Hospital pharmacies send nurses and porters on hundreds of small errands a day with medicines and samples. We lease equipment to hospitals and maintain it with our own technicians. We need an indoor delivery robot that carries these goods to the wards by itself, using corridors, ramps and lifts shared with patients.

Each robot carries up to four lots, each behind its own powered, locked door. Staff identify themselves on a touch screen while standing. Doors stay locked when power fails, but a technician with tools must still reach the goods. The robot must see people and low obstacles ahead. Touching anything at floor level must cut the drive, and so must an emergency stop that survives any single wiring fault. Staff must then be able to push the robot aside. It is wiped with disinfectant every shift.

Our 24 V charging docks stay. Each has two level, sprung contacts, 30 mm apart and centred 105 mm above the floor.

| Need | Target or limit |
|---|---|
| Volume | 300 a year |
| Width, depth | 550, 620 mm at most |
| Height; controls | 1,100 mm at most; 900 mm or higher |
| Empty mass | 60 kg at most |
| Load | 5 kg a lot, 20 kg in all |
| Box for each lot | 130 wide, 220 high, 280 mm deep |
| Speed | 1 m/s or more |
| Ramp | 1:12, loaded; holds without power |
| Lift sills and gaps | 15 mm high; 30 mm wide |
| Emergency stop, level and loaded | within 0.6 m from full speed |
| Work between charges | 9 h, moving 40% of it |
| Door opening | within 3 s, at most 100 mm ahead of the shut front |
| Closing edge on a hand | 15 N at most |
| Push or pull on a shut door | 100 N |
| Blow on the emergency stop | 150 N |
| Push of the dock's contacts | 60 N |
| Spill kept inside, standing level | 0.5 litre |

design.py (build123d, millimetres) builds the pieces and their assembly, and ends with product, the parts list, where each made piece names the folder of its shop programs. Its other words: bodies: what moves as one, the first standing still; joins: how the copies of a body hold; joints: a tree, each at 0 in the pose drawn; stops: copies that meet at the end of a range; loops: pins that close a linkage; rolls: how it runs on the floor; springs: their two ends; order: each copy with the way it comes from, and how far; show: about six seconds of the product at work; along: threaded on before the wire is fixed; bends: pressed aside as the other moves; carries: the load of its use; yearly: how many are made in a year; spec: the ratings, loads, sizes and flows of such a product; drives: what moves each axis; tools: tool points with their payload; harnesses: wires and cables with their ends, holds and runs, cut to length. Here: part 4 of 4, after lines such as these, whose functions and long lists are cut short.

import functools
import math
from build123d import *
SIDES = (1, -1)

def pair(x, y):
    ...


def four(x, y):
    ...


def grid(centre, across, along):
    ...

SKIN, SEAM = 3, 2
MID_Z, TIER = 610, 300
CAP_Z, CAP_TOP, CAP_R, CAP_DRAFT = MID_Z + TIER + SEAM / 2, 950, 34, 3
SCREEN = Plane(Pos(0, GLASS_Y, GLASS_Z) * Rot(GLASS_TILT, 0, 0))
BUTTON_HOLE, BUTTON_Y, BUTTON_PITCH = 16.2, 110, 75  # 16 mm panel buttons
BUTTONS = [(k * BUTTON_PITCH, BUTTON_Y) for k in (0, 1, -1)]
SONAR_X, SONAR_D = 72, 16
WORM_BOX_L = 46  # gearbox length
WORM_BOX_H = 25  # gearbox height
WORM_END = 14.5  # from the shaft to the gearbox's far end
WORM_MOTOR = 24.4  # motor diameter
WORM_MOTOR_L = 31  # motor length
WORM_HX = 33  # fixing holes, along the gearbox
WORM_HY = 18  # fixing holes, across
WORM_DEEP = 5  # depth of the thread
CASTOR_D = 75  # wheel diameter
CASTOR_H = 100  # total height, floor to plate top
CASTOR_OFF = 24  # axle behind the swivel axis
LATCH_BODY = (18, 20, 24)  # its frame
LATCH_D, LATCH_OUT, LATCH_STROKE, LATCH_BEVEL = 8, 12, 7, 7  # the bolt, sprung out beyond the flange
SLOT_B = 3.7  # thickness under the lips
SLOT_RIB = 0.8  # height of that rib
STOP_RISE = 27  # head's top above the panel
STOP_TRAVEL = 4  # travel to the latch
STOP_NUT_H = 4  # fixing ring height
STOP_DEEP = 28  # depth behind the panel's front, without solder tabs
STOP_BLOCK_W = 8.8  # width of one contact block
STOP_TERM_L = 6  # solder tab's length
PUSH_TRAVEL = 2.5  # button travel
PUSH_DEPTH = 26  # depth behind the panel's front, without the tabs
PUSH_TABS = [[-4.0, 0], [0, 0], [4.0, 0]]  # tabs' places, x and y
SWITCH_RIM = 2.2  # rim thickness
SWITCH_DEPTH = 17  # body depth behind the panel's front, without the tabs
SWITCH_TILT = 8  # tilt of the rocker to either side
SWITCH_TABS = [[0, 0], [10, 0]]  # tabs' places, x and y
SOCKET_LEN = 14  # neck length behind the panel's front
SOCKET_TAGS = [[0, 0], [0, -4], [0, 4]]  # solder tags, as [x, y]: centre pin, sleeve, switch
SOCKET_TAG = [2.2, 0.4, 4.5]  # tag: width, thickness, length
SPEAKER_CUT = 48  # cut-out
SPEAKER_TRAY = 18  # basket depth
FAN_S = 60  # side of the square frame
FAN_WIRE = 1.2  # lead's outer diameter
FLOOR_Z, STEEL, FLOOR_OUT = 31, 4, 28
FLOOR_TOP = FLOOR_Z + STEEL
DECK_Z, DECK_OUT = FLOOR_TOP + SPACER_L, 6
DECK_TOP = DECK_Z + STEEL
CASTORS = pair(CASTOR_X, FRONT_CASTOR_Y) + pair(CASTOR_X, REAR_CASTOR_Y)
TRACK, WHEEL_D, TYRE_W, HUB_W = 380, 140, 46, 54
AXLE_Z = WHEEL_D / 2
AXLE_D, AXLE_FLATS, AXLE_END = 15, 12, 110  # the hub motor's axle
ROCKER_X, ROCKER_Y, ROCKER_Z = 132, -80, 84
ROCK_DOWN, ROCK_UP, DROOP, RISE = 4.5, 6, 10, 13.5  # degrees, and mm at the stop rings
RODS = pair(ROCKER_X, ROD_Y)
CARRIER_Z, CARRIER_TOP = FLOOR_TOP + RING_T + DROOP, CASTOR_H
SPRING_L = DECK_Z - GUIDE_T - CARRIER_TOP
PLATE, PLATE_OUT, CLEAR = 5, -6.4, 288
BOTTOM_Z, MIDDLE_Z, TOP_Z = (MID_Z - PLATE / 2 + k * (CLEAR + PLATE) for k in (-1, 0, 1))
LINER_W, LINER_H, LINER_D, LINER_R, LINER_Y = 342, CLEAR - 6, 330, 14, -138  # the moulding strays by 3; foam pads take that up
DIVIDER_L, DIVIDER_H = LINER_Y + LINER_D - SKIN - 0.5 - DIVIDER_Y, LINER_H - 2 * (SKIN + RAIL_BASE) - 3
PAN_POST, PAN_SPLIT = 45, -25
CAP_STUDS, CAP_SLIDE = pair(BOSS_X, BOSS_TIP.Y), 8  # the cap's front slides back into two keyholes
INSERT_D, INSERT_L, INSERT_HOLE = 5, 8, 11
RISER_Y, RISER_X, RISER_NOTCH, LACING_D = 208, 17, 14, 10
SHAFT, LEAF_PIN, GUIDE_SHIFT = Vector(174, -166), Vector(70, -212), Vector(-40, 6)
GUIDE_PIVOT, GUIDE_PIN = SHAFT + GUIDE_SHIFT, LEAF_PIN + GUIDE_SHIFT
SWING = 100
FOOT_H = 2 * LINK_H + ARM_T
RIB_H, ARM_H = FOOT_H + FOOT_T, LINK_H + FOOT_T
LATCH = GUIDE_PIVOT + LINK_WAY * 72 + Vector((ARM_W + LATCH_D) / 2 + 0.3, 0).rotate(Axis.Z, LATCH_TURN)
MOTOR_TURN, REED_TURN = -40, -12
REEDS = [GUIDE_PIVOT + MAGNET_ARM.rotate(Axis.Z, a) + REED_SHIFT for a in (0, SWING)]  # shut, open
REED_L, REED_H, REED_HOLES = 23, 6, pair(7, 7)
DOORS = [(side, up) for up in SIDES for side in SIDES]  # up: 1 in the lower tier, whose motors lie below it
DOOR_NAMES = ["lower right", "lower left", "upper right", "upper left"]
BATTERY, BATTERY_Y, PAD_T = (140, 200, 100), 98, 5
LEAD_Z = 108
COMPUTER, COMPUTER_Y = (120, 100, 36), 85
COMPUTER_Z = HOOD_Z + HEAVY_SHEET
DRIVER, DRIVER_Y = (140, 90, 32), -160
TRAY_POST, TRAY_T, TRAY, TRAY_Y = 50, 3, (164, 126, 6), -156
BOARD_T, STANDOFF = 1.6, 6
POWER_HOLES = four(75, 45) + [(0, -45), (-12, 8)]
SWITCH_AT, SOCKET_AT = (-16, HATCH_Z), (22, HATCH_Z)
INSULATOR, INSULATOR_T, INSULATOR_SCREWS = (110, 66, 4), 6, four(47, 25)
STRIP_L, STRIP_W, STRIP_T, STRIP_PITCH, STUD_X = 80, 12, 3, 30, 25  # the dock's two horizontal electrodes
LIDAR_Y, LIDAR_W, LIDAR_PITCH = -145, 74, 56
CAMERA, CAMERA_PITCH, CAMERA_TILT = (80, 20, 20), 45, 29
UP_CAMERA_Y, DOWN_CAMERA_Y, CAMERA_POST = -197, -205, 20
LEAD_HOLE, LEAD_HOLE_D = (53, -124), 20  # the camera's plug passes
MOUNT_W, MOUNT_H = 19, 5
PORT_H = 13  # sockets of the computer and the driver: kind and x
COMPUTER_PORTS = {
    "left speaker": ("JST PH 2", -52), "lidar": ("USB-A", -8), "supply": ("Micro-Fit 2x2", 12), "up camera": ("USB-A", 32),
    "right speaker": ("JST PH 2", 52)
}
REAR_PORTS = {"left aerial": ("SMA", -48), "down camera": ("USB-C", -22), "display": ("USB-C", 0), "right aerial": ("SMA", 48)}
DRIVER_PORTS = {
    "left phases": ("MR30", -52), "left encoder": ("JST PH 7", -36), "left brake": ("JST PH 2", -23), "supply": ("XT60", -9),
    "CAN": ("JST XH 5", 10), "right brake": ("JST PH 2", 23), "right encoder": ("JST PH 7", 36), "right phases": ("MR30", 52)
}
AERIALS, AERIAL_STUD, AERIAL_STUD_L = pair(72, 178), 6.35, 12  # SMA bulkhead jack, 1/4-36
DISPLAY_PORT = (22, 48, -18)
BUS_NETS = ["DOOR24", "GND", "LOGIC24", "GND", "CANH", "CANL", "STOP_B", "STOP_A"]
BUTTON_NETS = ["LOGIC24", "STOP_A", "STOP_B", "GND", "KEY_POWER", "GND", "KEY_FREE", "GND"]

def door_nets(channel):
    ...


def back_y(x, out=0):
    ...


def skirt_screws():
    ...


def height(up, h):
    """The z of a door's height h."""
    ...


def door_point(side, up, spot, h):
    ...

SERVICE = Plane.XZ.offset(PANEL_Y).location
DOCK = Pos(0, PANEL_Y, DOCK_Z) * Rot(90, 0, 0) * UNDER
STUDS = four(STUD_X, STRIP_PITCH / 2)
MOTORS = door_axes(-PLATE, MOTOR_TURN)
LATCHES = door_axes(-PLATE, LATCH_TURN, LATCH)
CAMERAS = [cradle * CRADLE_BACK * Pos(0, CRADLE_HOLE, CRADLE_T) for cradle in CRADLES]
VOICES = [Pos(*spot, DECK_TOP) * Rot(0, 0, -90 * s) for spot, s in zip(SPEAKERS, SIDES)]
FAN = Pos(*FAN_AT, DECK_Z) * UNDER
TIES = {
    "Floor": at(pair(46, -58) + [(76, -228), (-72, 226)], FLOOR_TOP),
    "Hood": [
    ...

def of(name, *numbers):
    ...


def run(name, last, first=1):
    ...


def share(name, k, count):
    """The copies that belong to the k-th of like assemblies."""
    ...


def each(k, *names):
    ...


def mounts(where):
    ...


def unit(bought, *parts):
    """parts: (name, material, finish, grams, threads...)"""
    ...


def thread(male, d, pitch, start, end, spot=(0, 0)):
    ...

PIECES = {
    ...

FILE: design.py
    **unit("shoulder screw 5 x 6, M4, 12.9", ("Cap stud", "alloy steel 12.9", "blackened steel", 3.4, thread(True, 4, 0.7, -2, -INSERT_L))),
    **unit(
        "solenoid bolt 24 V 5 W, bevelled bolt 8 mm, stroke 7, sprung out, with monitor contact", ("Latch body", "zinc steel", "zinc steel", 42),
        ("Latch bolt", "nickel steel", "nickel", 9)
    ),
    **unit(
        "worm gear motor 24 V 10 rpm, 1 N m, 46 x 32, shaft 6 mm",
        (
            "Door gearbox", "zinc alloy", "zinc alloy", 95,
            *[thread(False, 3, 0.5, 0, -WORM_DEEP, p) for p in grid((WORM_END - WORM_BOX_L / 2, 0), WORM_HX, WORM_HY)]
        ),
        ("Door motor", "nickel steel", "nickel", 52), ("Motor tags", "brass", "brass", 0.22), ("Motor shaft", "steel", "steel", 8.6)
    ),
    **unit("lithium battery pack 24 V 25 Ah with BMS protection, gauge on CAN, fuse and thermistor", ("Battery", "abs", "blue plastic", 4000)),
    **unit(
        "navigation computer 9-36 V 15 W, with IMU, CAN, audio amplifier, Wi-Fi and 4G", ("Computer", "aluminium", "dark grey paint", 600)
    ),
    **unit(
        "dual servo driver for hub motors, 24 V 2 x 15 A, CANopen, with stop input, brake outputs and an auxiliary input for logic and brakes",
        ("Servo driver", "aluminium", "black paint", 430)
    ),
    **unit(
        "2D lidar, 25 m, USB 5 V 2 W",
        ("Lidar", "pc", "black plastic", 190, *[thread(False, 3, 0.5, 0, 6, p) for p in four(LIDAR_PITCH / 2, LIDAR_PITCH / 2)])
    ),
    **unit(
        "stereo depth camera, USB 5 V 2 W",
        ("Depth camera", "aluminium", "black paint", 72, *[thread(False, 3, 0.5, 0, 6, p) for p in pair(CAMERA_PITCH / 2, 0)])
    ),
    **unit(
        "touch display 10.1 inch 1280 x 800 with cover glass, USB-C 5 V 4 W", ("Screen glass", "glass", "#23262e paint", 220),
        ("Display", "steel", "zinc steel", 290)
    ),
    **unit(
        "ultrasonic sensor M16, 3.3 V 0.05 W, serial", ("Sonar", "abs", "black plastic", 12, thread(True, SONAR_D, 1, 0, -16)),
        ("Sonar nut", "pa6", "black plastic", 1, thread(False, SONAR_D, 1, 0, 3))
    ),
    **unit(
        "stub aerial for Wi-Fi and 4G, on an SMA bulkhead jack",
        ("Aerial", "abs", "black plastic", 6, thread(True, AERIAL_STUD, 0.706, 0, -AERIAL_STUD_L)),
        ("Aerial nut", "brass", "nickel", 0.7, thread(False, AERIAL_STUD, 0.706, 0, 2))
    ),
    **unit("reed switch, flat pack 23 x 14 x 6, normally open, with leads", ("Reed switch", "pa6", "black plastic", 4)),
    **unit("ribbon safety switch 4 x 4, normally open, 8k2 end resistor, self-adhesive, with leads", ("Bumper switch", "rubber", "black rubber", 18)),
    **unit(
        "rectangular rocker switch 31 x 25, cut-out 28.5 x 22, 1-pole, 16 A", ("Main switch", "pa66", "black plastic", 9.4),
        ("Switch rocker", "pa66", "red plastic", 3.1)
    ),
    **unit(
        "DC barrel socket, panel 5.5 x 2.5, M12, 24 V 5 A",
        ("Charge socket", "pa6, glass-filled", "black plastic", 2, thread(True, 12, 1, -14, 0)),
        ("Socket contacts", "brass, nickel-plated", "nickel", 0.55),
        ("Socket nut", "brass, nickel-plated", "nickel", 2, thread(False, 12, 1, -6.3, -2))
    ),
    **unit(
        "emergency stop button 16 mm, 30 mm head, twist release, 2 NC, for a 3 mm panel",
        ("Stop button", "pa6", "yellow plastic", 5, thread(True, 16, 1, -9.5, -0.5)), ("Stop head", "pa6", "red plastic", 6),
        ("Stop nut", "pa6", "grey plastic", 1.5, thread(False, 16, 1, -SKIN - STOP_NUT_H, -SKIN)),
        ("Stop contacts", "pa6", "grey plastic", 5)
    ),
    **unit(
        "panel push button 16 mm, momentary, flush, 3 A, for a 3 mm panel",
        ("Push button", "stainless steel 304", "stainless steel", 13.7, thread(True, 16, 1, 0, -15)),
        ("Push plunger", "stainless steel 304", "stainless steel", 2.3),
        ("Push nut", "nickel brass", "nickel", 2.4, thread(False, 16, 1, -SKIN, -SKIN - 3))
    ),
    **unit(
        "full-range loudspeaker 52 x 52 x 32, 8 ohm, 5 W", ("Speaker frame", "zinc steel", "black paint", 67),
        ("Speaker magnet", "hard ferrite", "black ferrite", 37), ("Speaker cone", "paper", "black paper", 1.4),
        ("Speaker terminals", "tinned brass on fibre board", "tin", 0.4)
    ),
    **unit(
        "axial fan 60 x 60 x 25, 24 V, 38 m3/h", ("Fan frame", "pbt, glass-filled", "black plastic", 37.7),
        ("Fan rotor", "pbt, glass-filled", "dark grey plastic", 26), ("Fan leads", "copper wire in pvc", "red plastic", 0.17)
    ),
    **unit(
        "T-slot nut for profile, slot 5, M4, drop-in with ball, steel",
        ("Slot nut", "mild steel", "zinc steel", 2.4, thread(False, 4, 0.7, SLOT_RIB, -SLOT_B))
    ),
    **unit(
        "male-female hexagon standoff M3 x 6 + 4.5, brass",
        ("Board standoff", "brass", "brass", 1.3, thread(True, 3, 0.5, 0, -4.5), thread(False, 3, 0.5, STANDOFF, STANDOFF - 4.5))
    ),
    **unit(
        "male-female hexagon standoff M4 x 45 + 5, brass",
        ("Pan standoff", "brass", "brass", 16, thread(True, 4, 0.7, 0, -PLATE), thread(False, 4, 0.7, PAN_POST, PAN_POST - 8))
    ),
    **unit(
        "male-female hexagon standoff M4 x 50 + 6, brass",
        ("Tray standoff", "brass", "brass", 18, thread(True, 4, 0.7, 0, -6), thread(False, 4, 0.7, TRAY_POST, TRAY_POST - 8))
    ),
    **unit(
        "male-female hexagon standoff M3 x 20 + 4.5, brass",
        ("Camera standoff", "brass", "brass", 4.3, thread(True, 3, 0.5, 0, -4.5), thread(False, 3, 0.5, CAMERA_POST, CAMERA_POST - 6))
    ),
    **unit("split sealing grommet for a 20 mm hole and one cable, 4 mm panel", ("Camera grommet", "rubber", "black rubber", 3.6)),
    **unit("push-in rubber grommet for a 32 mm hole, 32 x 26, 4 mm panel", ("Deck grommet", "rubber", "black rubber", 3.6)),
    **unit("push-in rubber grommet for a 32 mm hole, 32 x 26, 3 mm panel", ("Pan grommet", "rubber", "black rubber", 3.2)),
    **unit("grommet strip for a 5 mm panel, self-adhesive, 60 long", ("Edge guard", "rubber", "black rubber", 0.8)),
    **unit("cable tie mount 19 x 19, self-adhesive", *[(f"{where} tie mount", "pa6", "white plastic", 0.8) for where in TIES]),
}
PIECES["Shaft circlip"]["flexible"] = PIECES["Rocker circlip"]["flexible"] = True

UP, DOWN, FRONT, BACK = [0, 0, 1], [0, 0, -1], [0, -1, 0], [0, 1, 0]
BODIES, JOINS, JOINTS, LOOPS, STOPS, DRIVES, SPRINGS = {"frame": ["Floor plate-1"]}, [], [], [], [], [], []


# Bushes are sold oversize for their "press", and are drawn at the size of their seats
def join(how, held, holder):
    JOINS.extend([copy, holder, how] for copy in held)


def joint(name, kind, on, body, spot, axis, **more):
    BODIES[name] = body
    JOINTS.append({"name": name, "type": kind, "on": on, "moves": name, "at": list(spot), "axis": axis, **more})


def put(names, way=None, travel=30):
    return {"put": names, **({"from": way, "travel": travel} if way else {})}


def group(name, *steps):
    return {"group": name, "steps": list(steps)}


def castor(k, on):
    x, y = CASTORS[k - 1]
    joint(f"castor swivel {k}", "hinge", on, of("Castor fork", k), (x, y, CASTOR_H), UP)
    joint(f"castor wheel {k}", "hinge", f"castor swivel {k}", of("Castor wheel", k), (x, y + CASTOR_OFF, CASTOR_D / 2), [1, 0, 0])
    return [put(each(k, "Castor plate", "Castor fork", "Castor wheel"), DOWN, 60), put(share("Castor bolt", k, 4), DOWN, 14)]


def rear_castor(k):
    return [
        group(
            f"rear castor {k}", put(of("Castor bracket", k)), put(of("Deck strut", k), UP), put(of("Bracket bolt", k), DOWN),
            *castor(k + 2, "frame")
        ),
        put([f"@rear castor {k}"], UP, 120)
    ]


def drive_module(k, side):
    """Declares the rocker and its wheel, and gives the steps that build it on its post."""
    s, name = SIDES[k - 1], f"{side} suspension"
    outward, inward = [s, 0, 0], [-s, 0, 0]
    bushes, screws, dowels = share("Rocker bush", k, 2), of("Axle screw", *range(k, 9, 2)), of("Post dowel", k, k + 2)
    join("press", bushes, f"Wheel carrier-{k}")
    join("press", of("Rocker pin", k) + dowels, f"Rocker post-{k}")
    joint(
        name, "hinge", "frame",
        each(k, "Wheel carrier", "Castor arm", "Castor plate", "Axle cap", "Hub stator", "Hub brake", "Axle nut") + bushes + screws
        + share("Arm screw", k, 4) + share("Castor bolt", k, 4),
        (s * ROCKER_X, ROCKER_Y, ROCKER_Z), [1, 0, 0], range=[-ROCK_DOWN, ROCK_UP]
    )
    joint(f"{side} wheel", "hinge", name, each(k, "Hub rotor", "Hub tyre"), (s * TRACK / 2, 0, AXLE_Z), [1, 0, 0])
    STOPS.extend(
        {"joint": name, "at": end, "between": [f"Wheel carrier-{k}", f"Stop ring-{ring}"]} for end, ring in ((-ROCK_DOWN, k), (ROCK_UP, k + 2))
    )
    SPRINGS.append({"copy": f"Wheel spring-{k}", "from": ["frame", [*RODS[k - 1], CARRIER_TOP + SPRING_L]], "to": [name, [*RODS[k - 1], CARRIER_TOP]]})
    DRIVES.append({"joint": f"{side} wheel", "by": each(k, "Hub stator", "Hub rotor"), "rated": 5, "peak": 9, "speed": 984, "brake": True})
    return [
        group(f"{side} post", put(of("Rocker post", k)), put(dowels, DOWN), put(of("Rocker pin", k), inward, 70)),
        group(
            f"{side} drive", put(of("Wheel carrier", k)), put(bushes[:1], outward), put(bushes[1:], inward), put(of("Castor arm", k), UP),
            put(share("Arm screw", k, 4), UP), *castor(k, name), put([f"@{side} post"], inward, 50), put(of("Rocker circlip", k), outward),
            put(each(k, "Hub stator", "Hub brake", "Hub rotor", "Hub tyre"), DOWN, 40), put(of("Axle cap", k), DOWN), put(screws, DOWN),
            put(of("Axle nut", k), inward)
        ),
        put([f"@{side} drive"], UP, 220)
    ]


def door(k):
    """Declares the door's drive and parallelogram, and gives the steps that build its guide link and its shaft with the leaf."""
    (side, up), name = DOORS[k - 1], DOOR_NAMES[k - 1]
    away, toward, axis, foot = [0, 0, up], [0, 0, -up], [0, 0, side], door_point(side, up, SHAFT, 0)
    plate, unlocked = "Bottom plate-1" if up > 0 else "Top plate-1", {f"{name} latch": LATCH_STROKE}
    arms, hubs, ribs, clips, shims = (share(piece, k, 2) for piece in ("Door arm", "Arm bush", "Leaf rib", "Leaf clip", "Spring shim"))
    bushes, pins = share("Leaf bush", k, 3), share("Pivot pin", k, 4)
    for arm, hub, pin in zip(arms, hubs, pins):
        join("press", [hub, pin, f"Tie bar-{k}"], arm)
    for bush, holder in zip(bushes, ribs + of("Rib foot", k)):
        join("press", [bush], holder)
    join("press", of("Shaft bush", k), f"Door shaft-{k}")
    join("glue", of("Clutch lining", k), f"Clutch hub-{k}")
    join("press", pins[2:], f"Guide link-{k}")
    join("glue", of("Link magnet", k), f"Guide link-{k}")
    join("glue", ribs + each(k, "Leaf stile", "Rib foot"), f"Leaf-{k}")
    join("glue", of("Rib foot", k), ribs[0])
    join("press", of("Link bush", k), plate)
    join("glue", of("Shaft seal", k), plate)
    joint(f"{name} latch", "slide", "frame", of("Latch bolt", k), door_point(side, up, LATCH, 0), toward, range=[0, LATCH_STROKE])
    joint(
        f"{name} door", "hinge", "frame",
        each(k, "Door shaft", "Motor shaft", "Clutch hub", "Clutch lining", "Set screw", "Shaft bush", "Shaft circlip", "Clutch spring") + shims,
        foot, axis, range=[0, SWING], after={**unlocked, f"{name} arms": 0}
    )
    joint(
        f"{name} arms", "hinge", f"{name} door", arms + hubs + each(k, "Tie bar", "Spring sleeve") + pins[:2] + clips, foot, axis,
        range=[0, SWING], after={**unlocked, f"{name} door": 0}, holds_by=[f"Clutch lining-{k}", arms[0]]
    )
    joint(
        f"{name} leaf", "hinge", f"{name} arms", each(k, "Leaf", "Leaf stile", "Rib foot") + ribs + bushes,
        door_point(side, up, LEAF_PIN, RIB_H), axis
    )
    joint(f"{name} guide", "hinge", "frame", each(k, "Guide link", "Link magnet", "Link clip") + pins[2:], door_point(side, up, GUIDE_PIVOT, 0), axis)
    LOOPS.append({"between": [f"{name} guide", f"{name} leaf"], "at": door_point(side, up, GUIDE_PIN, FOOT_H), "axis": axis})
    STOPS.extend(
        {"joint": f"{name} arms", "at": end, "between": [f"Guide link-{k}", screw]} for end, screw in zip((0, SWING), share("Stop screw", k, 2))
    )
    DRIVES.append({"joint": f"{name} door", "by": each(k, "Door gearbox", "Motor shaft"), "rated": 1, "peak": 2, "speed": 48, "brake": False})
    DRIVES.append({"joint": f"{name} latch", "by": each(k, "Latch body", "Latch bolt"), "rated": 2, "peak": 4, "speed": 100, "brake": False})
    return [
        group(f"link {k}", put(of("Guide link", k)), put(pins[3:], away), put(pins[2:3] + of("Link magnet", k), toward)),
        group(
            f"leaf {k}", put(of("Leaf", k)), put(ribs, BACK, 50), put(each(k, "Leaf stile", "Rib foot"), BACK, 50), put(bushes, toward, 12)
        ),
        group(f"clutch {k}", put(of("Clutch hub", k)), put(of("Clutch lining", k), away)),
        group(
            f"door {k}", put(of("Tie bar", k)), put(arms[:1], toward), put(arms[1:], away), put(hubs + pins[:2], away),
            put(of("Door shaft", k), toward, 300), put([f"@clutch {k}"], toward), put(of("Set screw", k), [side, 0, 0]),
            *[put([copy], away, 40) for copy in (shims[0], f"Clutch spring-{k}", shims[1], f"Shaft circlip-{k}")],
            put(each(k, "Spring sleeve", "Shaft bush"), away, 40), {"put": [f"@leaf {k}"], "path": [[0, 0, 14 * up], [0, -60, 0]]},
            put(clips, BACK, 12)
        )
    ]


def door_drives(plate, doors, outward, board):
    """Fits bushes to a plate from its inner side, and gear motors, latches, reed switches and the door board to its outer side."""
    inward, first = [0, 0, -outward[2]], len(POWER_HOLES) + 4 * board
    ties = mounts(plate)
    join("glue", ties, f"{plate} plate-1")
    return [
        put([f"{plate} plate-1"]), put(of("Link bush", *doors) + share("Stop screw", board, 4), inward),
        put(share("Edge guard", 2 * board - 1, 2), BACK),
        *[
            step for k in doors
            for step in (
                put(each(k, "Door gearbox", "Door motor", "Motor tags", "Motor shaft"), outward), put(share("Motor screw", k, 4), inward),
                put(share("Reed switch", k, 2), outward), put(share("Reed screw", k, 4), outward), put(of("Shaft seal", k), inward),
                put(each(k, "Latch body", "Latch bolt"), outward), put(share("Latch screw", k, 2), outward)
            )
        ],
        put(run("Board standoff", first, first - 3) + ties, outward), put(of("Door board", board), outward),
        put(run("Board screw", first, first - 3), outward)
    ]


def camera(k, way):
    """Screws the camera to its cradle, and the cradle to the robot."""
    axis = Plane(CAMERAS[k - 1]).z_dir
    return [
        group(f"camera {k}", put(of("Camera cradle", k)), put(of("Depth camera", k), list(axis)), put(share("Camera screw", k, 2), list(-axis))),
        put([f"@camera {k}"], way), put(share("Cradle screw", k, 2), way)
    ]


def tier(k):
    floor_rail, rings, grips = f"Divider rail-{2 * k - 1}", share("Rail ring", k, 2), share("Divider grip", k, 2)
    join("glue", share("Liner pad", k, 2), ("Middle plate-1", "Top plate-1")[k - 1])
    join("press", rings, floor_rail)
    join("glue", grips, f"Divider-{k}")
    return [
        group(f"rail {k}", put([floor_rail]), put(rings, DOWN)),
        group(f"divider {k}", put(of("Divider", k)), *[put([grip], [s, 0, 0]) for grip, s in zip(grips, SIDES)]),
        group(
            f"bin {k}", put(of("Liner", k)),
            *[{"put": [rail], "path": [[0, 0, 30 * s], [0, -LINER_D, 0]]} for rail, s in zip([f"@rail {k}", f"Divider rail-{2 * k}"], SIDES)],
            put(share("Rail screw", 2 * k - 1, 2), DOWN), put(share("Rail screw", 2 * k, 2), UP)
        ),
        put([f"@bin {k}"], UP, 600), put([f"@divider {k}"], FRONT, 420), *[put([f"@door {n}"], UP, 600) for n in (2 * k - 1, 2 * k)]
    ]


def shell(k, copy, seals, way):
    fittings = share("Shell hanger", k, 2) + share("Shell tongue", k, 2) + seals
    join("glue", fittings, copy)
    return [group(f"shell {k}", put([copy]), put(fittings, [-math.copysign(1, way[0]), 0, 0] if seals else FRONT)),
            {"put": [f"@shell {k}"], "path": [[0, 0, 10], way]}, put(share("Hanger screw", k, 2), UP)]


for k in (1, 2):
    join("press", of("Stop ring", k, k + 2), f"Guide rod-{k}")
    join("press", share("Strip stud", k, 2), f"Charge strip-{k}")  # self-clinching: the ribbed head sinks flush into the strip's face
    join("press", of("Insert", k), f"Front boss-{k}")  # knurled and melted in
for k in range(1, 5):
    join("press", of("Shelf nut", k), f"Shelf angle-{k}")
join("glue", run("Front boss", 2) + run("Rear boss", 4), "Top cap-1")
join("glue", ["Screen glass-1"] + mounts("Cap"), "Top cap-1")
join("glue", ["Battery pad-1"] + mounts("Hood"), "Battery hood-1")
join("glue", run("Bumper", 2) + run("Bumper switch", 2) + mounts("Floor"), "Floor plate-1")
join("glue", ["Deck film-1"] + run("Vent cowl", 3) + mounts("Deck"), "Deck-1")
join("glue", mounts("Post")[:1], "Rocker post-1")
join("glue", mounts("Post")[1:], "Rocker post-2")
join("glue", run("Hatch magnet", 4), "Hatch-1")
join("magnet", run("Hatch magnet", 4), "Service panel-1")
join("snap", ["Main switch-1"], "Service panel-1")
join("snap", ["Deck grommet-1", "Camera grommet-1"], "Deck-1")
join("snap", ["Pan grommet-1"], "Rear pan-1")
join("glue", run("Shaft dowel", 2), "Middle plate-1")
for k, plate in enumerate(("Bottom", "Middle", "Top"), 1):
    join("glue", share("Edge guard", k, 2), f"{plate} plate-1")

# Fittings are bonded to each skin while it lies in its trimming nest; a jig on the nest holds them by their holes.
# Service: six screws from outside free the skirt, which lifts off over the cabinet. Battery and computer then draw out behind the dock
# bracket, the power board and the servo driver behind the service panel. Hub motors drop out below. Door drives and latches lie behind
# the front pan and under the cap; both come off from outside, and a door whose bolt is drawn there opens by hand against its clutch.
ORDER = [
    put(["Floor plate-1"]), put(run("Bumper switch", 2), UP, 10),
    put(run("Spacer", 4) + run("Guide rod", 2) + run("Castor pillar", 6) + run("Skirt block", 8) + mounts("Floor"), UP),
    put(run("Floor screw", 12) + run("Block screw", 8), DOWN, 20),
    put(["Bumper-1"], DOWN), put(["Bumper-2"], DOWN), put(run("Bumper washer", 12), DOWN, 20), put(run("Bumper screw", 12), DOWN, 20),
    *rear_castor(1), *rear_castor(2), put(run("Bracket bolt", 8, 3), UP), put(run("Stop ring", 2), UP, 190),
    *drive_module(1, "right"), *drive_module(2, "left"), put(run("Floor screw", 16, 13), DOWN, 20),
    put(mounts("Post")[:1], [-1, 0, 0]), put(mounts("Post")[1:], [1, 0, 0]),
    put(of("Stop ring", 3, 4), UP, 110), put(run("Wheel spring", 2), UP, 120), put(run("Spring guide", 2), UP, 110),
    put(["Battery-1", "Servo driver-1"], UP, 200), put(run("Tray standoff", 4), UP),
    group(
        "hood", put(["Battery hood-1"]), put(["Battery pad-1"], DOWN, 110), put(of("Hood tie mount", 1, 3), [1, 0, 0]),
        put(of("Hood tie mount", 2, 4, 5, 6), [-1, 0, 0])
    ),
    put(["@hood"], UP, 200), put(run("Hood washer", 4), UP), put(run("Hood screw", 4), UP),
    put(["Computer-1", "Board tray-1"], UP, 140),
    put(run("Computer screw", 4) + run("Tray screw", 4) + run("Board standoff", len(POWER_HOLES)), UP),
    put(["Power board-1"], UP, 130), put(run("Board screw", len(POWER_HOLES)), UP),
    *[group(f"strip {k}", put(of("Charge strip", k)), put(share("Strip stud", k, 2), BACK)) for k in (1, 2)],
    group(
        "contacts", put(["Contact insulator-1"]), put(["@strip 1"], BACK), put(["@strip 2"], BACK), put(run("Strip nut", 4), FRONT),
        put(of("Strip nut", 5, 6), FRONT)
    ),
    group(
        "dock", put(["Dock bracket-1"]), put(["@contacts"], BACK), put(run("Insulator screw", 4), BACK), put(run("Sonar", 2), BACK),
        put(run("Sonar nut", 2), FRONT, 15)
    ),
    put(["@dock"], UP, 200), put(["Service panel-1"], UP, 200), put(run("Dock washer", 2), UP),
    put(run("Panel screw", 2) + run("Dock screw", 2), UP),
    put(["Main switch-1", "Switch rocker-1"], FRONT), put(["Charge socket-1", "Socket contacts-1"], FRONT), put(["Socket nut-1"], BACK, 20),
    group(
        "deck", put(["Deck-1"]), *camera(1, UP), put(run("Slot post", 4) + ["Lidar-1", "Deck grommet-1"], UP),
        put(run("Post screw", 4) + run("Sensor screw", 4) + mounts("Deck"), DOWN),
        *[put(each(k, "Speaker frame", "Speaker magnet", "Speaker cone", "Speaker terminals"), UP, 40) for k in (1, 2)],
        put(run("Speaker screw", 8), UP), put(each(1, "Fan frame", "Fan rotor", "Fan leads"), DOWN),
        *[{"put": of("Fan screw", k), "path": [[0, 0, -10], [x, y, 0]]} for k, (x, y) in enumerate(four(15, 15), 1)],
        put(run("Aerial", 2), UP), put(run("Aerial nut", 2), DOWN)
    ),
    put(["@deck"], UP, 60), put(run("Deck screw", 12), UP), put(["Camera grommet-1"], UP), put(["Deck film-1", "Slot cover-1"], UP, 110),
    put(run("Cover screw", 4) + run("Vent cowl", 3), UP),
    *[step for k in range(1, 5) for step in door(k)],
    group(
        "cabinet floor", *door_drives("Bottom", (1, 2), DOWN, 1), put(["@link 1"], UP), put(["@link 2"], UP),
        put(of("Link clip", 1, 2), FRONT, 10), put(run("Upright", 4) + ["Lacing bar-1"], UP),
        put(["Bar screw-1"] + run("Upright screw", 4) + run("Pan standoff", 8) + run("Camera standoff", 2), DOWN), *camera(2, DOWN),
        put(["Front pan-1", "Rear pan-1"], DOWN, 60), put(run("Pan washer", 8), DOWN), put(run("Pan screw", 8) + ["Pan grommet-1"], DOWN)
    ),
    put(["@cabinet floor"], UP, 80), put(run("Cabinet screw", 4), UP),
    put(run("Slot nut", 4), UP, 330),
    *[
        step for k, way in enumerate((BACK, BACK, FRONT, FRONT), 1)
        for step in (
            group(f"angle {k}", put(of("Shelf angle", k)), put(of("Shelf nut", k), DOWN, 10)), put([f"@angle {k}"], way),
            put(of("Angle screw", k), way)
        )
    ],
    *tier(1),
    group("shelf", put(["Middle plate-1"]), put(run("Shaft dowel", 2), UP), put(of("Edge guard", 3, 4), BACK), put(of("Liner pad", 1, 2), DOWN)),
    put(["@shelf"], UP, 320), put(run("Shelf screw", 4), UP),
    *tier(2), put(["@link 3"], UP), put(["@link 4"], UP),
    group("roof", *door_drives("Top", (3, 4), UP, 2), put(of("Liner pad", 3, 4), DOWN)), put(["@roof"], UP, 60),
    put(["Bar screw-2"] + run("Upright screw", 8, 5), UP), put(of("Link clip", 3, 4), FRONT, 10),
    *shell(1, "Side shell-1", of("Jamb seal", 1, 3), [55, 84, 0]), *shell(2, "Side shell-2", of("Jamb seal", 2, 4), [-55, 84, 0]),
    *shell(3, "Back shell-1", [], [0, 60, 0]),
    group(
        "cap", put(["Top cap-1"]), put(run("Front boss", 2) + run("Rear boss", 4) + mounts("Cap"), DOWN, 70),
        put(run("Insert", 2), DOWN), put(run("Cap stud", 2), DOWN), put(["Screen glass-1", "Display-1"], list(SCREEN.z_dir)),
        put(["Stop button-1", "Stop head-1"], UP), put(["Stop nut-1"], DOWN), put(["Stop contacts-1"], DOWN),
        *[put(each(k, "Push button", "Push plunger"), UP, 40) for k in (1, 2)], put(run("Push nut", 2), DOWN, 40)
    ),
    {"put": ["@cap"], "path": [[0, -CAP_SLIDE, 0], [0, 0, 80]]}, put(run("Cap washer", 4), UP), put(run("Cap screw", 4), UP, 60),
    put(["Skirt-1"], UP, 980),
    *[put([copy], list(Plane(p).z_dir)) for k, p in enumerate(skirt_screws(), 1) for copy in each(k, "Skirt washer", "Skirt screw")],
    group("hatch", put(["Hatch-1"]), put(run("Hatch magnet", 4), BACK)), put(["@hatch"], FRONT),
]
for k, where in enumerate(("lower", "upper"), 1):
    joint(
        f"{where} divider", "slide", "frame", of("Divider", k) + share("Divider grip", k, 2), (0, 0, height(SIDES[k - 1], CLEAR / 2)), FRONT,
        range=[0, DIVIDER_L],
        comes_out=True,
        after={f"{where} {side} {part}": to for part, to in (("latch", LATCH_STROKE), ("arms", 0), ("door", SWING)) for side in ("right", "left")}
    )
for name, copy, spot, travel in zip(
    ("stop button", "standby button", "free-wheel button"), ("Stop head-1", "Push plunger-1", "Push plunger-2"), BUTTONS,
    (STOP_TRAVEL, PUSH_TRAVEL, PUSH_TRAVEL)
):
    joint(name, "slide", "frame", [copy], (*spot, CAP_TOP), DOWN, range=[0, travel])
joint("main switch", "hinge", "frame", ["Switch rocker-1"], (SERVICE * Pos(*SWITCH_AT, SWITCH_RIM / 2)).position, UP, range=[0, 2 * SWITCH_TILT])


# Wiring
# Rails: BATTERY 24 V 25 Ah, through F1 15 A and the main switch, gives +24V. LOGIC24 (F2, 3 A) feeds the computer, the fan and three
#   CAN nodes, each with a 3.3 V 1 A converter. DRIVE24 (relays K2 and K1 in series, 16 A) feeds the servo driver, and DOOR24 (F3, 2 A)
#   behind it the door bridges and latches. The computer gives 5 V by USB. Dock and charge socket feed the pack with 5 A, each through
#   two diodes, and through F4. The power board senses both, and permits no drive with a cord in; the pack's gauge reports by CAN.
# Stop button: two channels, by the Buttons, Riser and Trunk harnesses. STOP_A feeds K1's coil and the driver's stop input; STOP_B
#   returns K2's coil, so a short between them blows F2. Either cuts wheels and doors at once, and the brakes fall in.
# Hub motors, their Hall sensors, encoders and brakes: servo driver, by the wheel harnesses. It brakes with 5 N m at most, at which the
#   robot stays level. The free-wheel button lifts the brakes while it is held, also with the relays open: only for so long, the power
#   board switches FREE24 (1.3 A, from LOGIC24) to the driver's auxiliary input, which feeds its logic and brakes but not its bridges.
# Door motors, latches and reed switches: the two bridges, two transistors and four inputs of each tier's door board, by the door harnesses.
#   Each bolt's monitor contact lies in series with the shut reed, so a door reads as shut only once it is locked.
# Lidar, cameras, display, speakers and aerials: computer, each by its own cable.
# Sonars, bumper switches and fan: power board, each by its own leads. A pressed bumper or a broken lead opens both relays. The bumper
#   is for creeping and docking; at speed, lidar and cameras keep the distance.
HARNESSES = []
PAIRED = {"kind": "2x0.14 twisted pair", "d": 2.6}


def harness(name, after, ends, runs, wires=(), cables=(), **holds):
    HARNESSES.append({"name": name, "after": after, "ends": ends, "holds": holds, "runs": runs, "wires": list(wires), "cables": list(cables)})


def xyz(*point):
    return [round(v, 2) for v in Vector(*point)]


def point_on(place, *spot):
    return xyz((place * Pos(*spot)).position)


def way_on(place, *way):
    return xyz((place * Pos(*way)).position - place.position)


def end(copy, by, spot, out, row=(1, 0, 0), **more):
    return {"on": copy, "by": by, "at": xyz(spot), "out": xyz(out), "row": xyz(row), **more}


def tags(copy, by, out, *spots, **more):
    return end(copy, by, sum(map(Vector, spots), Vector()) / len(spots), out, pins={str(k): spot for k, spot in enumerate(spots, 1)}, **more)


def on_power(ref):
    return {"board": "Power board-1", "ref": ref}


def on_doors(k, ref):
    return {"board": f"Door board-{k}", "ref": ref}


def on_computer(port, **more):
    (kind, x), face = {**COMPUTER_PORTS, **REAR_PORTS}[port], 1 if port in REAR_PORTS else -1
    return end("Computer-1", kind, (x, COMPUTER_Y + face * COMPUTER[1] / 2, COMPUTER_Z + PORT_H), (0, face, 0), keyed="labelled", **more)


def on_driver(port):
    kind, x = DRIVER_PORTS[port]
    return end("Servo driver-1", kind, (x, DRIVER_Y + DRIVER[1] / 2, FLOOR_TOP + PORT_H), BACK, keyed="labelled")


def tie(where, k, bundle):
    return {"tie": f"{where} tie mount-{k}", "at": point_on(TIES[where][k - 1], 0, 0, MOUNT_H + bundle / 2 + 0.3), "along": BACK}


def laced(side, bundle):
    """Six ties on one side of the lacing bar."""
    return {
        f"bar{k}": {
            "tie": "Lacing bar-1", "at": [side * (LACING_D + bundle + 0.6) / 2, RISER_Y, MID_Z + 96 * (k - 3.5) + 4 * side], "along": UP
        }
        for k in range(1, 7)
    }


def up_the_bar(side):
    return ["bar1", 97, "bar2", 97, "bar3", 100, [side * RISER_X, RISER_Y, MID_Z], "bar4", 97, "bar5", 97, "bar6"]


def later(step, **holds):
    return {name: {**hold, "after": step} for name, hold in holds.items()}


def wires(size, amps, start, finish, *cores):
    """cores: (net, colour), pin to like pin, or (net, colour, pin at the start, pin at the finish)"""
    return [
        [net, f"{start}.{(pins or [k])[0]}", f"{finish}.{(pins or [k])[-1]}", f"{size} {colour}", amps]
        for k, (net, colour, *pins) in enumerate(cores, 1)
    ]


def can_pair(high, low):
    return [
        {
            **PAIRED, "from": "a", "to": "b",
            "cores": [["CANH", str(high), str(high), "yellow", 0.03], ["CANL", str(low), str(low), "green", 0.03]]
        }
    ]


def covered(cover, *via):
    return {"via": list(via), "cover": cover}


def usb(amps):
    return [{"kind": "USB cable", "d": 3.6, "from": "a", "to": "b", "amps": amps}]


CHASSIS_DONE, DECK_DONE, FLOOR_WIRED, CABINET_ON, ROOF_ON = "Socket nut-1", "Deck screw-12", "Board screw-10", "Cabinet screw-4", "Upright screw-8"
BUS = wires(
    "AWG22", 1, "a", "b",
    *[(BUS_NETS[k - 1], colour, k, k) for k, colour in ((1, "orange"), (2, "black"), (3, "red"), (4, "black"), (7, "grey"), (8, "violet"))]
)

harness(
    "Battery", CHASSIS_DONE,
    {
        "a": end("Battery-1", "lead", (0, BATTERY_Y - BATTERY[1] / 2, LEAD_Z), FRONT, pitch=4),
        "b": {**on_power("J1"), "keyed": "female, where the drive's plug is male"}
    },
    [["a", 160, [-15, -45, 118], [-48, -88, 152], "b"]], wires("AWG14 silicone", 15, "a", "b", ("GND", "black"), ("BATTERY", "red"))
)
harness(
    "Battery gauge", CHASSIS_DONE,
    {"a": end("Battery-1", "lead", (45, BATTERY_Y - BATTERY[1] / 2, LEAD_Z), FRONT, pitch=1.4), "b": on_power("J13")},
    [covered("twisted", "a", 160, [46, -60, 118], [49, -104, 134], "b")],
    wires("AWG26", 0.03, "a", "b", ("CANH", "yellow"), ("CANL", "green"), ("GND", "black"))
)
harness(
    "Main switch", CHASSIS_DONE,
    {
        "a": tags(
            "Main switch-1", "spade 6.3", BACK, *[point_on(SERVICE * Pos(SWITCH_AT), x, y, -SWITCH_DEPTH - 3) for x, y in SWITCH_TABS]
        ),
        "b": on_power("J2")
    },
    [["a", 135, [-12, -130, 152], "b"]], wires("AWG14 silicone", 15, "a", "b", ("FUSED", "red"), ("+24V", "red"))
)
harness(
    "Drive supply", CHASSIS_DONE, {"a": on_power("J3"), "b": on_driver("supply")},
    [["a", 170, [34, -88, 146], [14, -70, 105], [-6, -76, 60], "b"]],
    wires("AWG14 silicone", 12.5, "a", "b", ("GND", "black"), ("DRIVE24", "red"))
)
harness(
    "Drive CAN", CHASSIS_DONE, {"a": on_power("J5"), "b": on_driver("CAN")},
    [covered("twisted", "a", 135, [55, -90, 124], [34, -78, 90], [12, -88, 58], "b")],
    wires("AWG24", 0.03, "a", "b", ("CANH", "yellow"), ("CANL", "green"), ("GND", "black"), ("STOP_A", "violet"))
    + wires("AWG22", 1.3, "a", "b", ("FREE24", "orange", 5, 5))
)
harness(
    "Computer", CHASSIS_DONE, {"a": on_power("J4"), "b": on_computer("supply")},
    [covered("braid", "a", 190, [62, -95, 152], [30, -30, 150], "b")], wires("AWG20", 1.5, "a", "b", ("LOGIC24", "red"), ("GND", "black")),
    can_pair(3, 4)
)
harness(
    "Charge socket", CHASSIS_DONE,
    {
        "a": tags(
            "Socket contacts-1", "solder", BACK,
            *[point_on(SERVICE * Pos(SOCKET_AT), x, y, -SOCKET_LEN - SOCKET_TAG[2]) for x, y in SOCKET_TAGS[:2]]
        ),
        "b": {**on_power("J7"), "keyed": "labelled"}
    },
    [covered("twisted", "a", 145, [-10, -195, 120], [-54, -155, 134], "b")],
    wires("AWG18 silicone", 5, "a", "b", ("CHARGE_A", "red"), ("GND", "black"))
)
harness(
    "Dock", "Strip nut-4",
    {
        **{
            name: end(f"Strip stud-{k}", "ring M4", point_on(DOCK, *STUDS[k - 1], -3.2), (1, 0, 0), FRONT)
            for name, k in (("minus", 1), ("plus", 3))
        },
        "b": {**on_power("J8"), "keyed": "labelled", "after": CHASSIS_DONE}
    },
    [
        ["minus", 75, [2, 232, 94], "fork"], ["plus", 65, [2, 232, 122], "fork"],
        covered("braid", "fork", 155, [-76, 202, 126], "t1", 77, "t2", 108, "t3", 130, [-86, -145, 128], [-62, -135, 138], "b")
    ],
    wires("AWG18 silicone", 5, "plus", "b", ("CHARGE_B", "red", 1, 1)) + wires("AWG18 silicone", 5, "minus", "b", ("GND", "black", 1, 2)),
    fork={"at": [-30, 218, 122], "along": [-1, 0, 0]},
    **later(CHASSIS_DONE, t1=tie("Hood", 4, 5.2), t2=tie("Hood", 2, 5.2), t3=tie("Post", 2, 5.2))
)
harness(
    "Sonars", CHASSIS_DONE,
    {
        **{f"s{k}": end(f"Sonar-{k}", "lead", point_on(DOCK, s * SONAR_X, 0, -16), FRONT, pitch=1.2) for k, s in enumerate(SIDES, 1)},
        "b": on_power("J9")
    },
    [
        covered("twisted", "s1", 298, [-45, 212, 80], [45, 212, 80], [76, 185, 115], "t1"), covered("twisted", "s2", 145, "t1"),
        covered("braid", "t1", 77, "t2", 108, "t3", 100, [84, -148, 128], "b")
    ],
    [
        wire for k in (1, 2)
        for wire in wires(
            "AWG26", 0.02, f"s{k}", "b",
            *[
                (net, colour, n, 4 * k - 4 + n)
                for n, (net, colour) in enumerate((("+3V3", "red"), ("GND", "black"), (f"PING_{k}", "yellow"), (f"ECHO_{k}", "white")), 1)
            ]
        )
    ],
    t1=tie("Hood", 3, 4), t2=tie("Hood", 1, 4), t3=tie("Post", 1, 4)
)
BUMPER_LEADS = [
    end(f"Bumper switch-{k}", "lead", (76 * s, -s * back_y(76, FLOOR_OUT + 2), FLOOR_TOP), UP, pitch=1.2) for k, s in enumerate(SIDES, 1)
]
harness(
    "Bumper front", CHASSIS_DONE, {"a": BUMPER_LEADS[0], "b": on_power("J11")},
    [covered("bonded", "a", 42, "t", 138, [73, -229, 70], [68, -233, 94], [56, -204, 122], "b")],
    wires("AWG26", 0.01, "a", "b", ("BUMP_1", "white"), ("GND", "black")), t=tie("Floor", 3, 2)
)
harness(
    "Bumper rear", CHASSIS_DONE, {"a": BUMPER_LEADS[1], "b": on_power("J12")},
    [covered("bonded", "a", 44, "t", 143, [-74, 200, 55], "t1", 77, "t2", 106, "t3", 110, [-82, -150, 122], "b")],
    wires("AWG26", 0.01, "a", "b", ("BUMP_2", "white"), ("GND", "black")),
    t=tie("Floor", 4, 2), t1=tie("Hood", 6, 2), t2=tie("Hood", 5, 2), t3=tie("Post", 3, 2)
)
harness(
    "Fan", DECK_DONE,
    {"a": end("Fan leads-1", "lead", point_on(FAN, 0, -FAN_S / 2 - 12, FAN_WIRE / 2), FRONT, pitch=FAN_WIRE), "b": on_power("J10")},
    [covered("twisted", "a", 80, "t1", 95, "t2", 145, [-24, -140, 180], "b")],
    wires("AWG24", 0.08, "a", "b", ("LOGIC24", "red"), ("GND", "black")), t1=tie("Deck", 6, 2), t2=tie("Deck", 3, 2)
)
harness(
    "Lidar", DECK_DONE, {"a": end("Lidar-1", "USB-C", (0, LIDAR_Y, DECK_TOP), DOWN, exit=BACK), "b": on_computer("lidar")},
    [["a", 57, "t", 122, "b"]], cables=usb(0.4), t=tie("Deck", 2, 3.6)
)
CAMERA_PLUGS = [
    end(f"Depth camera-{k}", "USB-C", point_on(place, CAMERA[0] / 2, 0, CAMERA[2] / 2), way_on(place, 1, 0, 0), way_on(place, 0, 0, 1), exit=BACK)
    for k, place in enumerate(CAMERAS, 1)
]
harness(
    "Camera up", DECK_DONE, {"a": CAMERA_PLUGS[0], "b": on_computer("up camera")},
    [["a", 190, [52, -150, 243], [*LEAD_HOLE, DECK_TOP + 2], [*LEAD_HOLE, DECK_Z - 4], [50, -104, 188], "t", 96, "b"]], cables=usb(0.4),
    t=tie("Deck", 1, 3.6)
)
harness(
    "Camera down", "Cradle screw-4", {"a": CAMERA_PLUGS[1], "b": on_computer("down camera", after=CABINET_ON)},
    [["a", 150, [-66, -150, 278], "t1", 95, "t2", 101, "t3", 230, [-7, 178, 280], [-7, 182, 240], [-8, 184, 200], "b"]], cables=usb(0.4),
    **{f"t{k}": tie("Bottom", 6 + k, 3.6) for k in (1, 2, 3)}
)

for k, (side, s) in enumerate(zip(("right", "left"), SIDES), 1):
    signals = (
        ("5V", "red"), ("0V", "black"), ("HALL_U", "yellow"), ("HALL_V", "green"), ("HALL_W", "blue"), ("TRACK_A", "white"),
        ("TRACK_B", "grey")
    )
    harness(
        f"Wheel {side}", "Tray standoff-4",
        {
            "a": end(f"Hub stator-{k}", "lead", (s * AXLE_END, 0, AXLE_Z), (-s, 0, 0), BACK, pitch=0.6), "b": on_driver(f"{side} phases"),
            "c": on_driver(f"{side} encoder"), "d": on_driver(f"{side} brake")
        },
        [covered("sleeve", "a", 114, [64 * s, -16, 58], "t"), ["t", 50, "b"], ["t", 56, "c"], ["t", 64, "d"]],
        wires("AWG18 silicone", 7, "a", "b", (f"U{k}", "yellow"), (f"V{k}", "green"), (f"W{k}", "blue"))
        + wires("AWG24 silicone", 0.6, "a", "d", (f"BRAKE{k}+", "red", 11, 1), (f"BRAKE{k}-", "black", 12, 2)),
        [
            {
                "kind": "7x0.08 screened flex cable", "d": 3.4, "from": "a", "to": "c",
                "cores": [[f"{net}_{k}", str(n + 3), str(n), colour, 0.05] for n, (net, colour) in enumerate(signals, 1)]
            }
        ],
        t=tie("Floor", k, 8)
    )
    harness(
        f"Aerial {side}", DECK_DONE,
        {"a": end(f"Aerial-{k}", "SMA", (*AERIALS[k - 1], DECK_TOP - AERIAL_STUD_L), DOWN, keyed="labelled"), "b": on_computer(f"{side} aerial")},
        [["a", 64, "b"]], cables=[{"kind": "RG178 coax", "d": 1.8, "from": "a", "to": "b"}]
    )
    harness(
        f"Speaker {side}", DECK_DONE,
        {
            "a": tags(
                f"Speaker terminals-{k}", "solder", (-s, 0, 0),
                *[point_on(VOICES[k - 1], 3 * n, 0.8 - SPEAKER_CUT / 2, -SPEAKER_TRAY - 1.25) for n in SIDES], row=BACK
            ),
            "b": on_computer(f"{side} speaker")
        },
        [covered("twisted", "a", 90, "b")], wires("AWG24", 0.5, "a", "b", (f"VOICE{k}+", "red"), (f"VOICE{k}-", "black"))
    )

for k, ((side, up), name) in enumerate(zip(DOORS, DOOR_NAMES), 1):
    board, channel = 1 + (up < 0), "AB"[side * up > 0]
    nets, lead = door_nets(channel), Vector(-1, 0).rotate(Axis.Z, REED_TURN)
    reeds = {
        end_name: end(
            f"Reed switch-{2 * k - 1 + n}", "lead", door_point(side, up, REEDS[n] + lead * REED_L / 2, -PLATE - REED_H / 2),
            (side * lead.X, lead.Y, 0), UP, pitch=1.2
        )
        for n, end_name in enumerate(("shut", "open"))
    }
    motor = tags(
        f"Motor tags-{k}", "solder", way_on(MOTORS[k - 1], -1, 0, 0),
        *[point_on(MOTORS[k - 1], WORM_END - WORM_BOX_L - WORM_MOTOR_L - 8, n * WORM_MOTOR * 0.33, -WORM_BOX_H / 2) for n in SIDES]
    )
    latch = end(
        f"Latch body-{k}", "lead", point_on(LATCHES[k - 1], -LATCH_BODY[0] / 2, 0, -LATCH_BODY[2] / 2), way_on(LATCHES[k - 1], -1, 0, 0), UP,
        pitch=1.2
    )
    splice = {"by": "splice", "at": xyz(door_point(side, up, Vector(48, -128), -17)), "along": xyz(0.4 * side, -0.8, 0.4 * up)}
    harness(
        f"Door {name}", f"Board screw-{len(POWER_HOLES) + 4 * board}",
        {
            "a": {**on_doors(board, "J3" if channel == "A" else "J4"), "keyed": "labelled"}, "motor": motor, "latch": latch, **reeds,
            "splice": splice
        },
        [
            covered("twisted", "a", 115, xyz(door_point(side, up, Vector(50, -106), -34)), "motor"),
            ["a", 50, xyz(door_point(side, up, Vector(34, -116), -30)), "splice", 20, "t"], covered("bonded", "t", 50, "shut"),
            covered("bonded", "t", 130, *[xyz(door_point(side, up, Vector(p), -19)) for p in ((70, -170), (105, -186))], "open"),
            covered("bonded", "t", 56, "latch")
        ],
        wires("AWG24", 0.3, "a", "motor", (nets[0], "red"), (nets[1], "black"))
        + wires("AWG26", 0.2, "a", "latch", (nets[6], "orange", 7, 1), (nets[7], "blue", 8, 2))
        + wires("AWG26", 0.01, "a", "shut", (nets[2], "white", 3, 1))
        + wires("AWG26", 0.01, "shut", "splice", (f"BOLT_{k}", "black", 2, 1))
        + wires("AWG26", 0.01, "splice", "latch", (f"BOLT_{k}", "grey", 1, 3))
        + wires("AWG26", 0.01, "a", "latch", ("GND", "black", 4, 4))
        + wires("AWG26", 0.01, "a", "open", (nets[4], "white", 5, 1), ("GND", "black", 6, 2)),
        t=tie("Bottom" if up > 0 else "Top", 1 + (side < 0), 3.2)
    )

harness(
    "Trunk", FLOOR_WIRED, {"a": {**on_power("J6"), "after": CABINET_ON}, "b": {**on_doors(1, "J1"), "keyed": "labelled"}},
    [
        covered(
            "braid", "a", 165, [52, -115, 170], "t1", 132, "t2", 56, "t5", 200, [14, 172, 196], [0, 175, 240], [2, 172, 285], "t3",
            101, "t4", 85, [18, -30, 281], "b"
        )
    ],
    BUS, can_pair(5, 6), **later(CABINET_ON, t1=tie("Deck", 4, 6.5), t2=tie("Deck", 5, 6.5), t5=tie("Deck", 7, 6.5)),
    t3=tie("Bottom", 5, 6.5), t4=tie("Bottom", 3, 6.5)
)
harness("Riser", FLOOR_WIRED, {"a": {**on_doors(1, "J2"), "keyed": "labelled"}, "b": {**on_doors(2, "J1"), "after": ROOF_ON, "keyed": "labelled"}},
        [covered("braid", "a", 85, [-18, -30, 281], "t1", 101, "t2", 165, [-16, 190, 294], [-RISER_X, RISER_Y, BOTTOM_Z], *up_the_bar(-1),
                 155, [-RISER_X, RISER_Y, TOP_Z], [-18, 188, 928], "t3", 86, "t4", 120, [-18, -30, 940], "b")], BUS, can_pair(5, 6),
        t1=tie("Bottom", 4, 6.5), t2=tie("Bottom", 6, 6.5), **later(ROOF_ON, **laced(-1, 6.2), t3=tie("Top", 4, 6.5), t4=tie("Top", 5, 6.5)))
harness(
    "Display", FLOOR_WIRED,
    {
        "a": on_computer("display", after=CABINET_ON),
        "b": end("Display-1", "USB-C", SCREEN.from_local_coords(DISPLAY_PORT), -SCREEN.z_dir, exit=xyz(SCREEN.y_dir))
    },
    [
        [
            "a", 255, [0, 184, 190], [0, 184, 265], [RISER_X, RISER_Y, BOTTOM_Z], *up_the_bar(1), 150, [RISER_X, RISER_Y, TOP_Z],
            [18, 186, 930], "t", 200, [22, 30, 925], "b"
        ]
    ],
    cables=usb(0.8), **later(ROOF_ON, **laced(1, 3.6), t=tie("Top", 3, 3.6))
)
harness(
    "Buttons", "Push nut-2",
    {
        "a": on_doors(2, "J5"),
        "stop": tags(
            "Stop contacts-1", "solder", FRONT,
            *[xyz(x, BUTTON_Y + y, CAP_TOP - STOP_DEEP - STOP_TERM_L) for x in (-STOP_BLOCK_W / 2, STOP_BLOCK_W / 2) for y in (-6.7, 6.7)]
        ),
        **{
            f"key{k}": tags(
                f"Push button-{k}", "solder", FRONT,
                *[xyz(BUTTONS[k][0] + x, BUTTON_Y - 1.4, CAP_TOP - PUSH_DEPTH - 5) for x, _ in PUSH_TABS[:2]]
            )
            for k in (1, 2)
        }
    },
    [
        covered("braid", "a", 200, [46, -50, 938], [85, 0, 925], "t"), ["t", 75, "stop"], ["t", 60, "key1"],
        ["t", 150, [-20, 85, 935], "key2"]
    ],
    [
        [net, f"a.{k}", pin, f"AWG24 {colour}", 0.1]
        for k, (net, pin, colour) in enumerate(
            zip(
                BUTTON_NETS, ("stop.1", "stop.2", "stop.3", "stop.4", "key1.1", "key1.2", "key2.1", "key2.2"),
                ("red", "violet", "grey", "black", "white", "black", "blue", "black")
            ),
            1
        )
    ],
    t=tie("Cap", 1, 5.5)
)


def doors_to(angle, *tiers):
    return {f"{name} {part}": to for name in DOOR_NAMES if name.startswith(tiers) for part, to in (("door", angle), ("arms", 0))}


def bolts_to(stroke):
    return {f"{name} latch": stroke for name in DOOR_NAMES}


product = {
    "name": "Hospital delivery robot",
    "yearly": 300,
    "pieces": PIECES,
    "bodies": BODIES,
    "joins": JOINS,
    "joints": JOINTS,
    "loops": LOOPS,
    "stops": STOPS,
    "drives": DRIVES,
    "springs": SPRINGS,
    "bends": [each(k, "Jamb seal", "Leaf") for k in range(1, 5)],
    "rolls": {
        "along": FRONT,
        "wheels": [["right wheel", "Hub tyre-1"], ["left wheel", "Hub tyre-2"], *[[f"castor wheel {k}", f"Castor wheel-{k}"] for k in range(1, 5)]],
    },
    "tools": [{"on": f"Liner-{k}", "at": [0, LINER_Y + LINER_D / 2, z + PLATE + SKIN], "payload_kg": 10} for k, z in enumerate((BOTTOM_Z, MIDDLE_Z), 1)],
    "carries": [{"on": [f"Liner-{k}"], "newtons": 100} for k in (1, 2)],
    "order": ORDER,
    "harnesses": HARNESSES,
    "show": [
        {"move": {"roll": 500}, "seconds": 1.5},
        {"move": bolts_to(LATCH_STROKE), "seconds": 0.2},
        {"move": doors_to(SWING, "upper"), "seconds": 2.1},
        {"move": doors_to(SWING, "lower"), "seconds": 2.1},
        {"move": doors_to(0, "upper", "lower"), "seconds": 2.1},
        {"move": bolts_to(0), "seconds": 0.2},
    ],
    "spec": {
        "size": [500, 550, 987],
        "grams": 54000,
        "volts": 24,
        "run_hours": 9,
        "loads": [  # a push and a pull on a shut leaf, a blow on the stop button, and the dock's sprung contacts
            {"on": "Leaf-1", "newtons": 100, "way": BACK, "at": [LEAF_PIN.X, -back_y(LEAF_PIN.X), height(1, CLEAR / 2)]},
            {"on": "Leaf-2", "newtons": 100, "way": FRONT, "at": [-LEAF_PIN.X, -back_y(LEAF_PIN.X), height(1, CLEAR / 2)]},
            {"on": "Stop head-1", "newtons": 150, "way": DOWN, "at": [*BUTTONS[0], CAP_TOP + STOP_RISE]},
            {"on": "Charge strip-2", "newtons": 60, "way": FRONT, "at": point_on(DOCK, 0, STRIP_PITCH / 2, INSULATOR_T + STRIP_T)},
        ],
    },
}
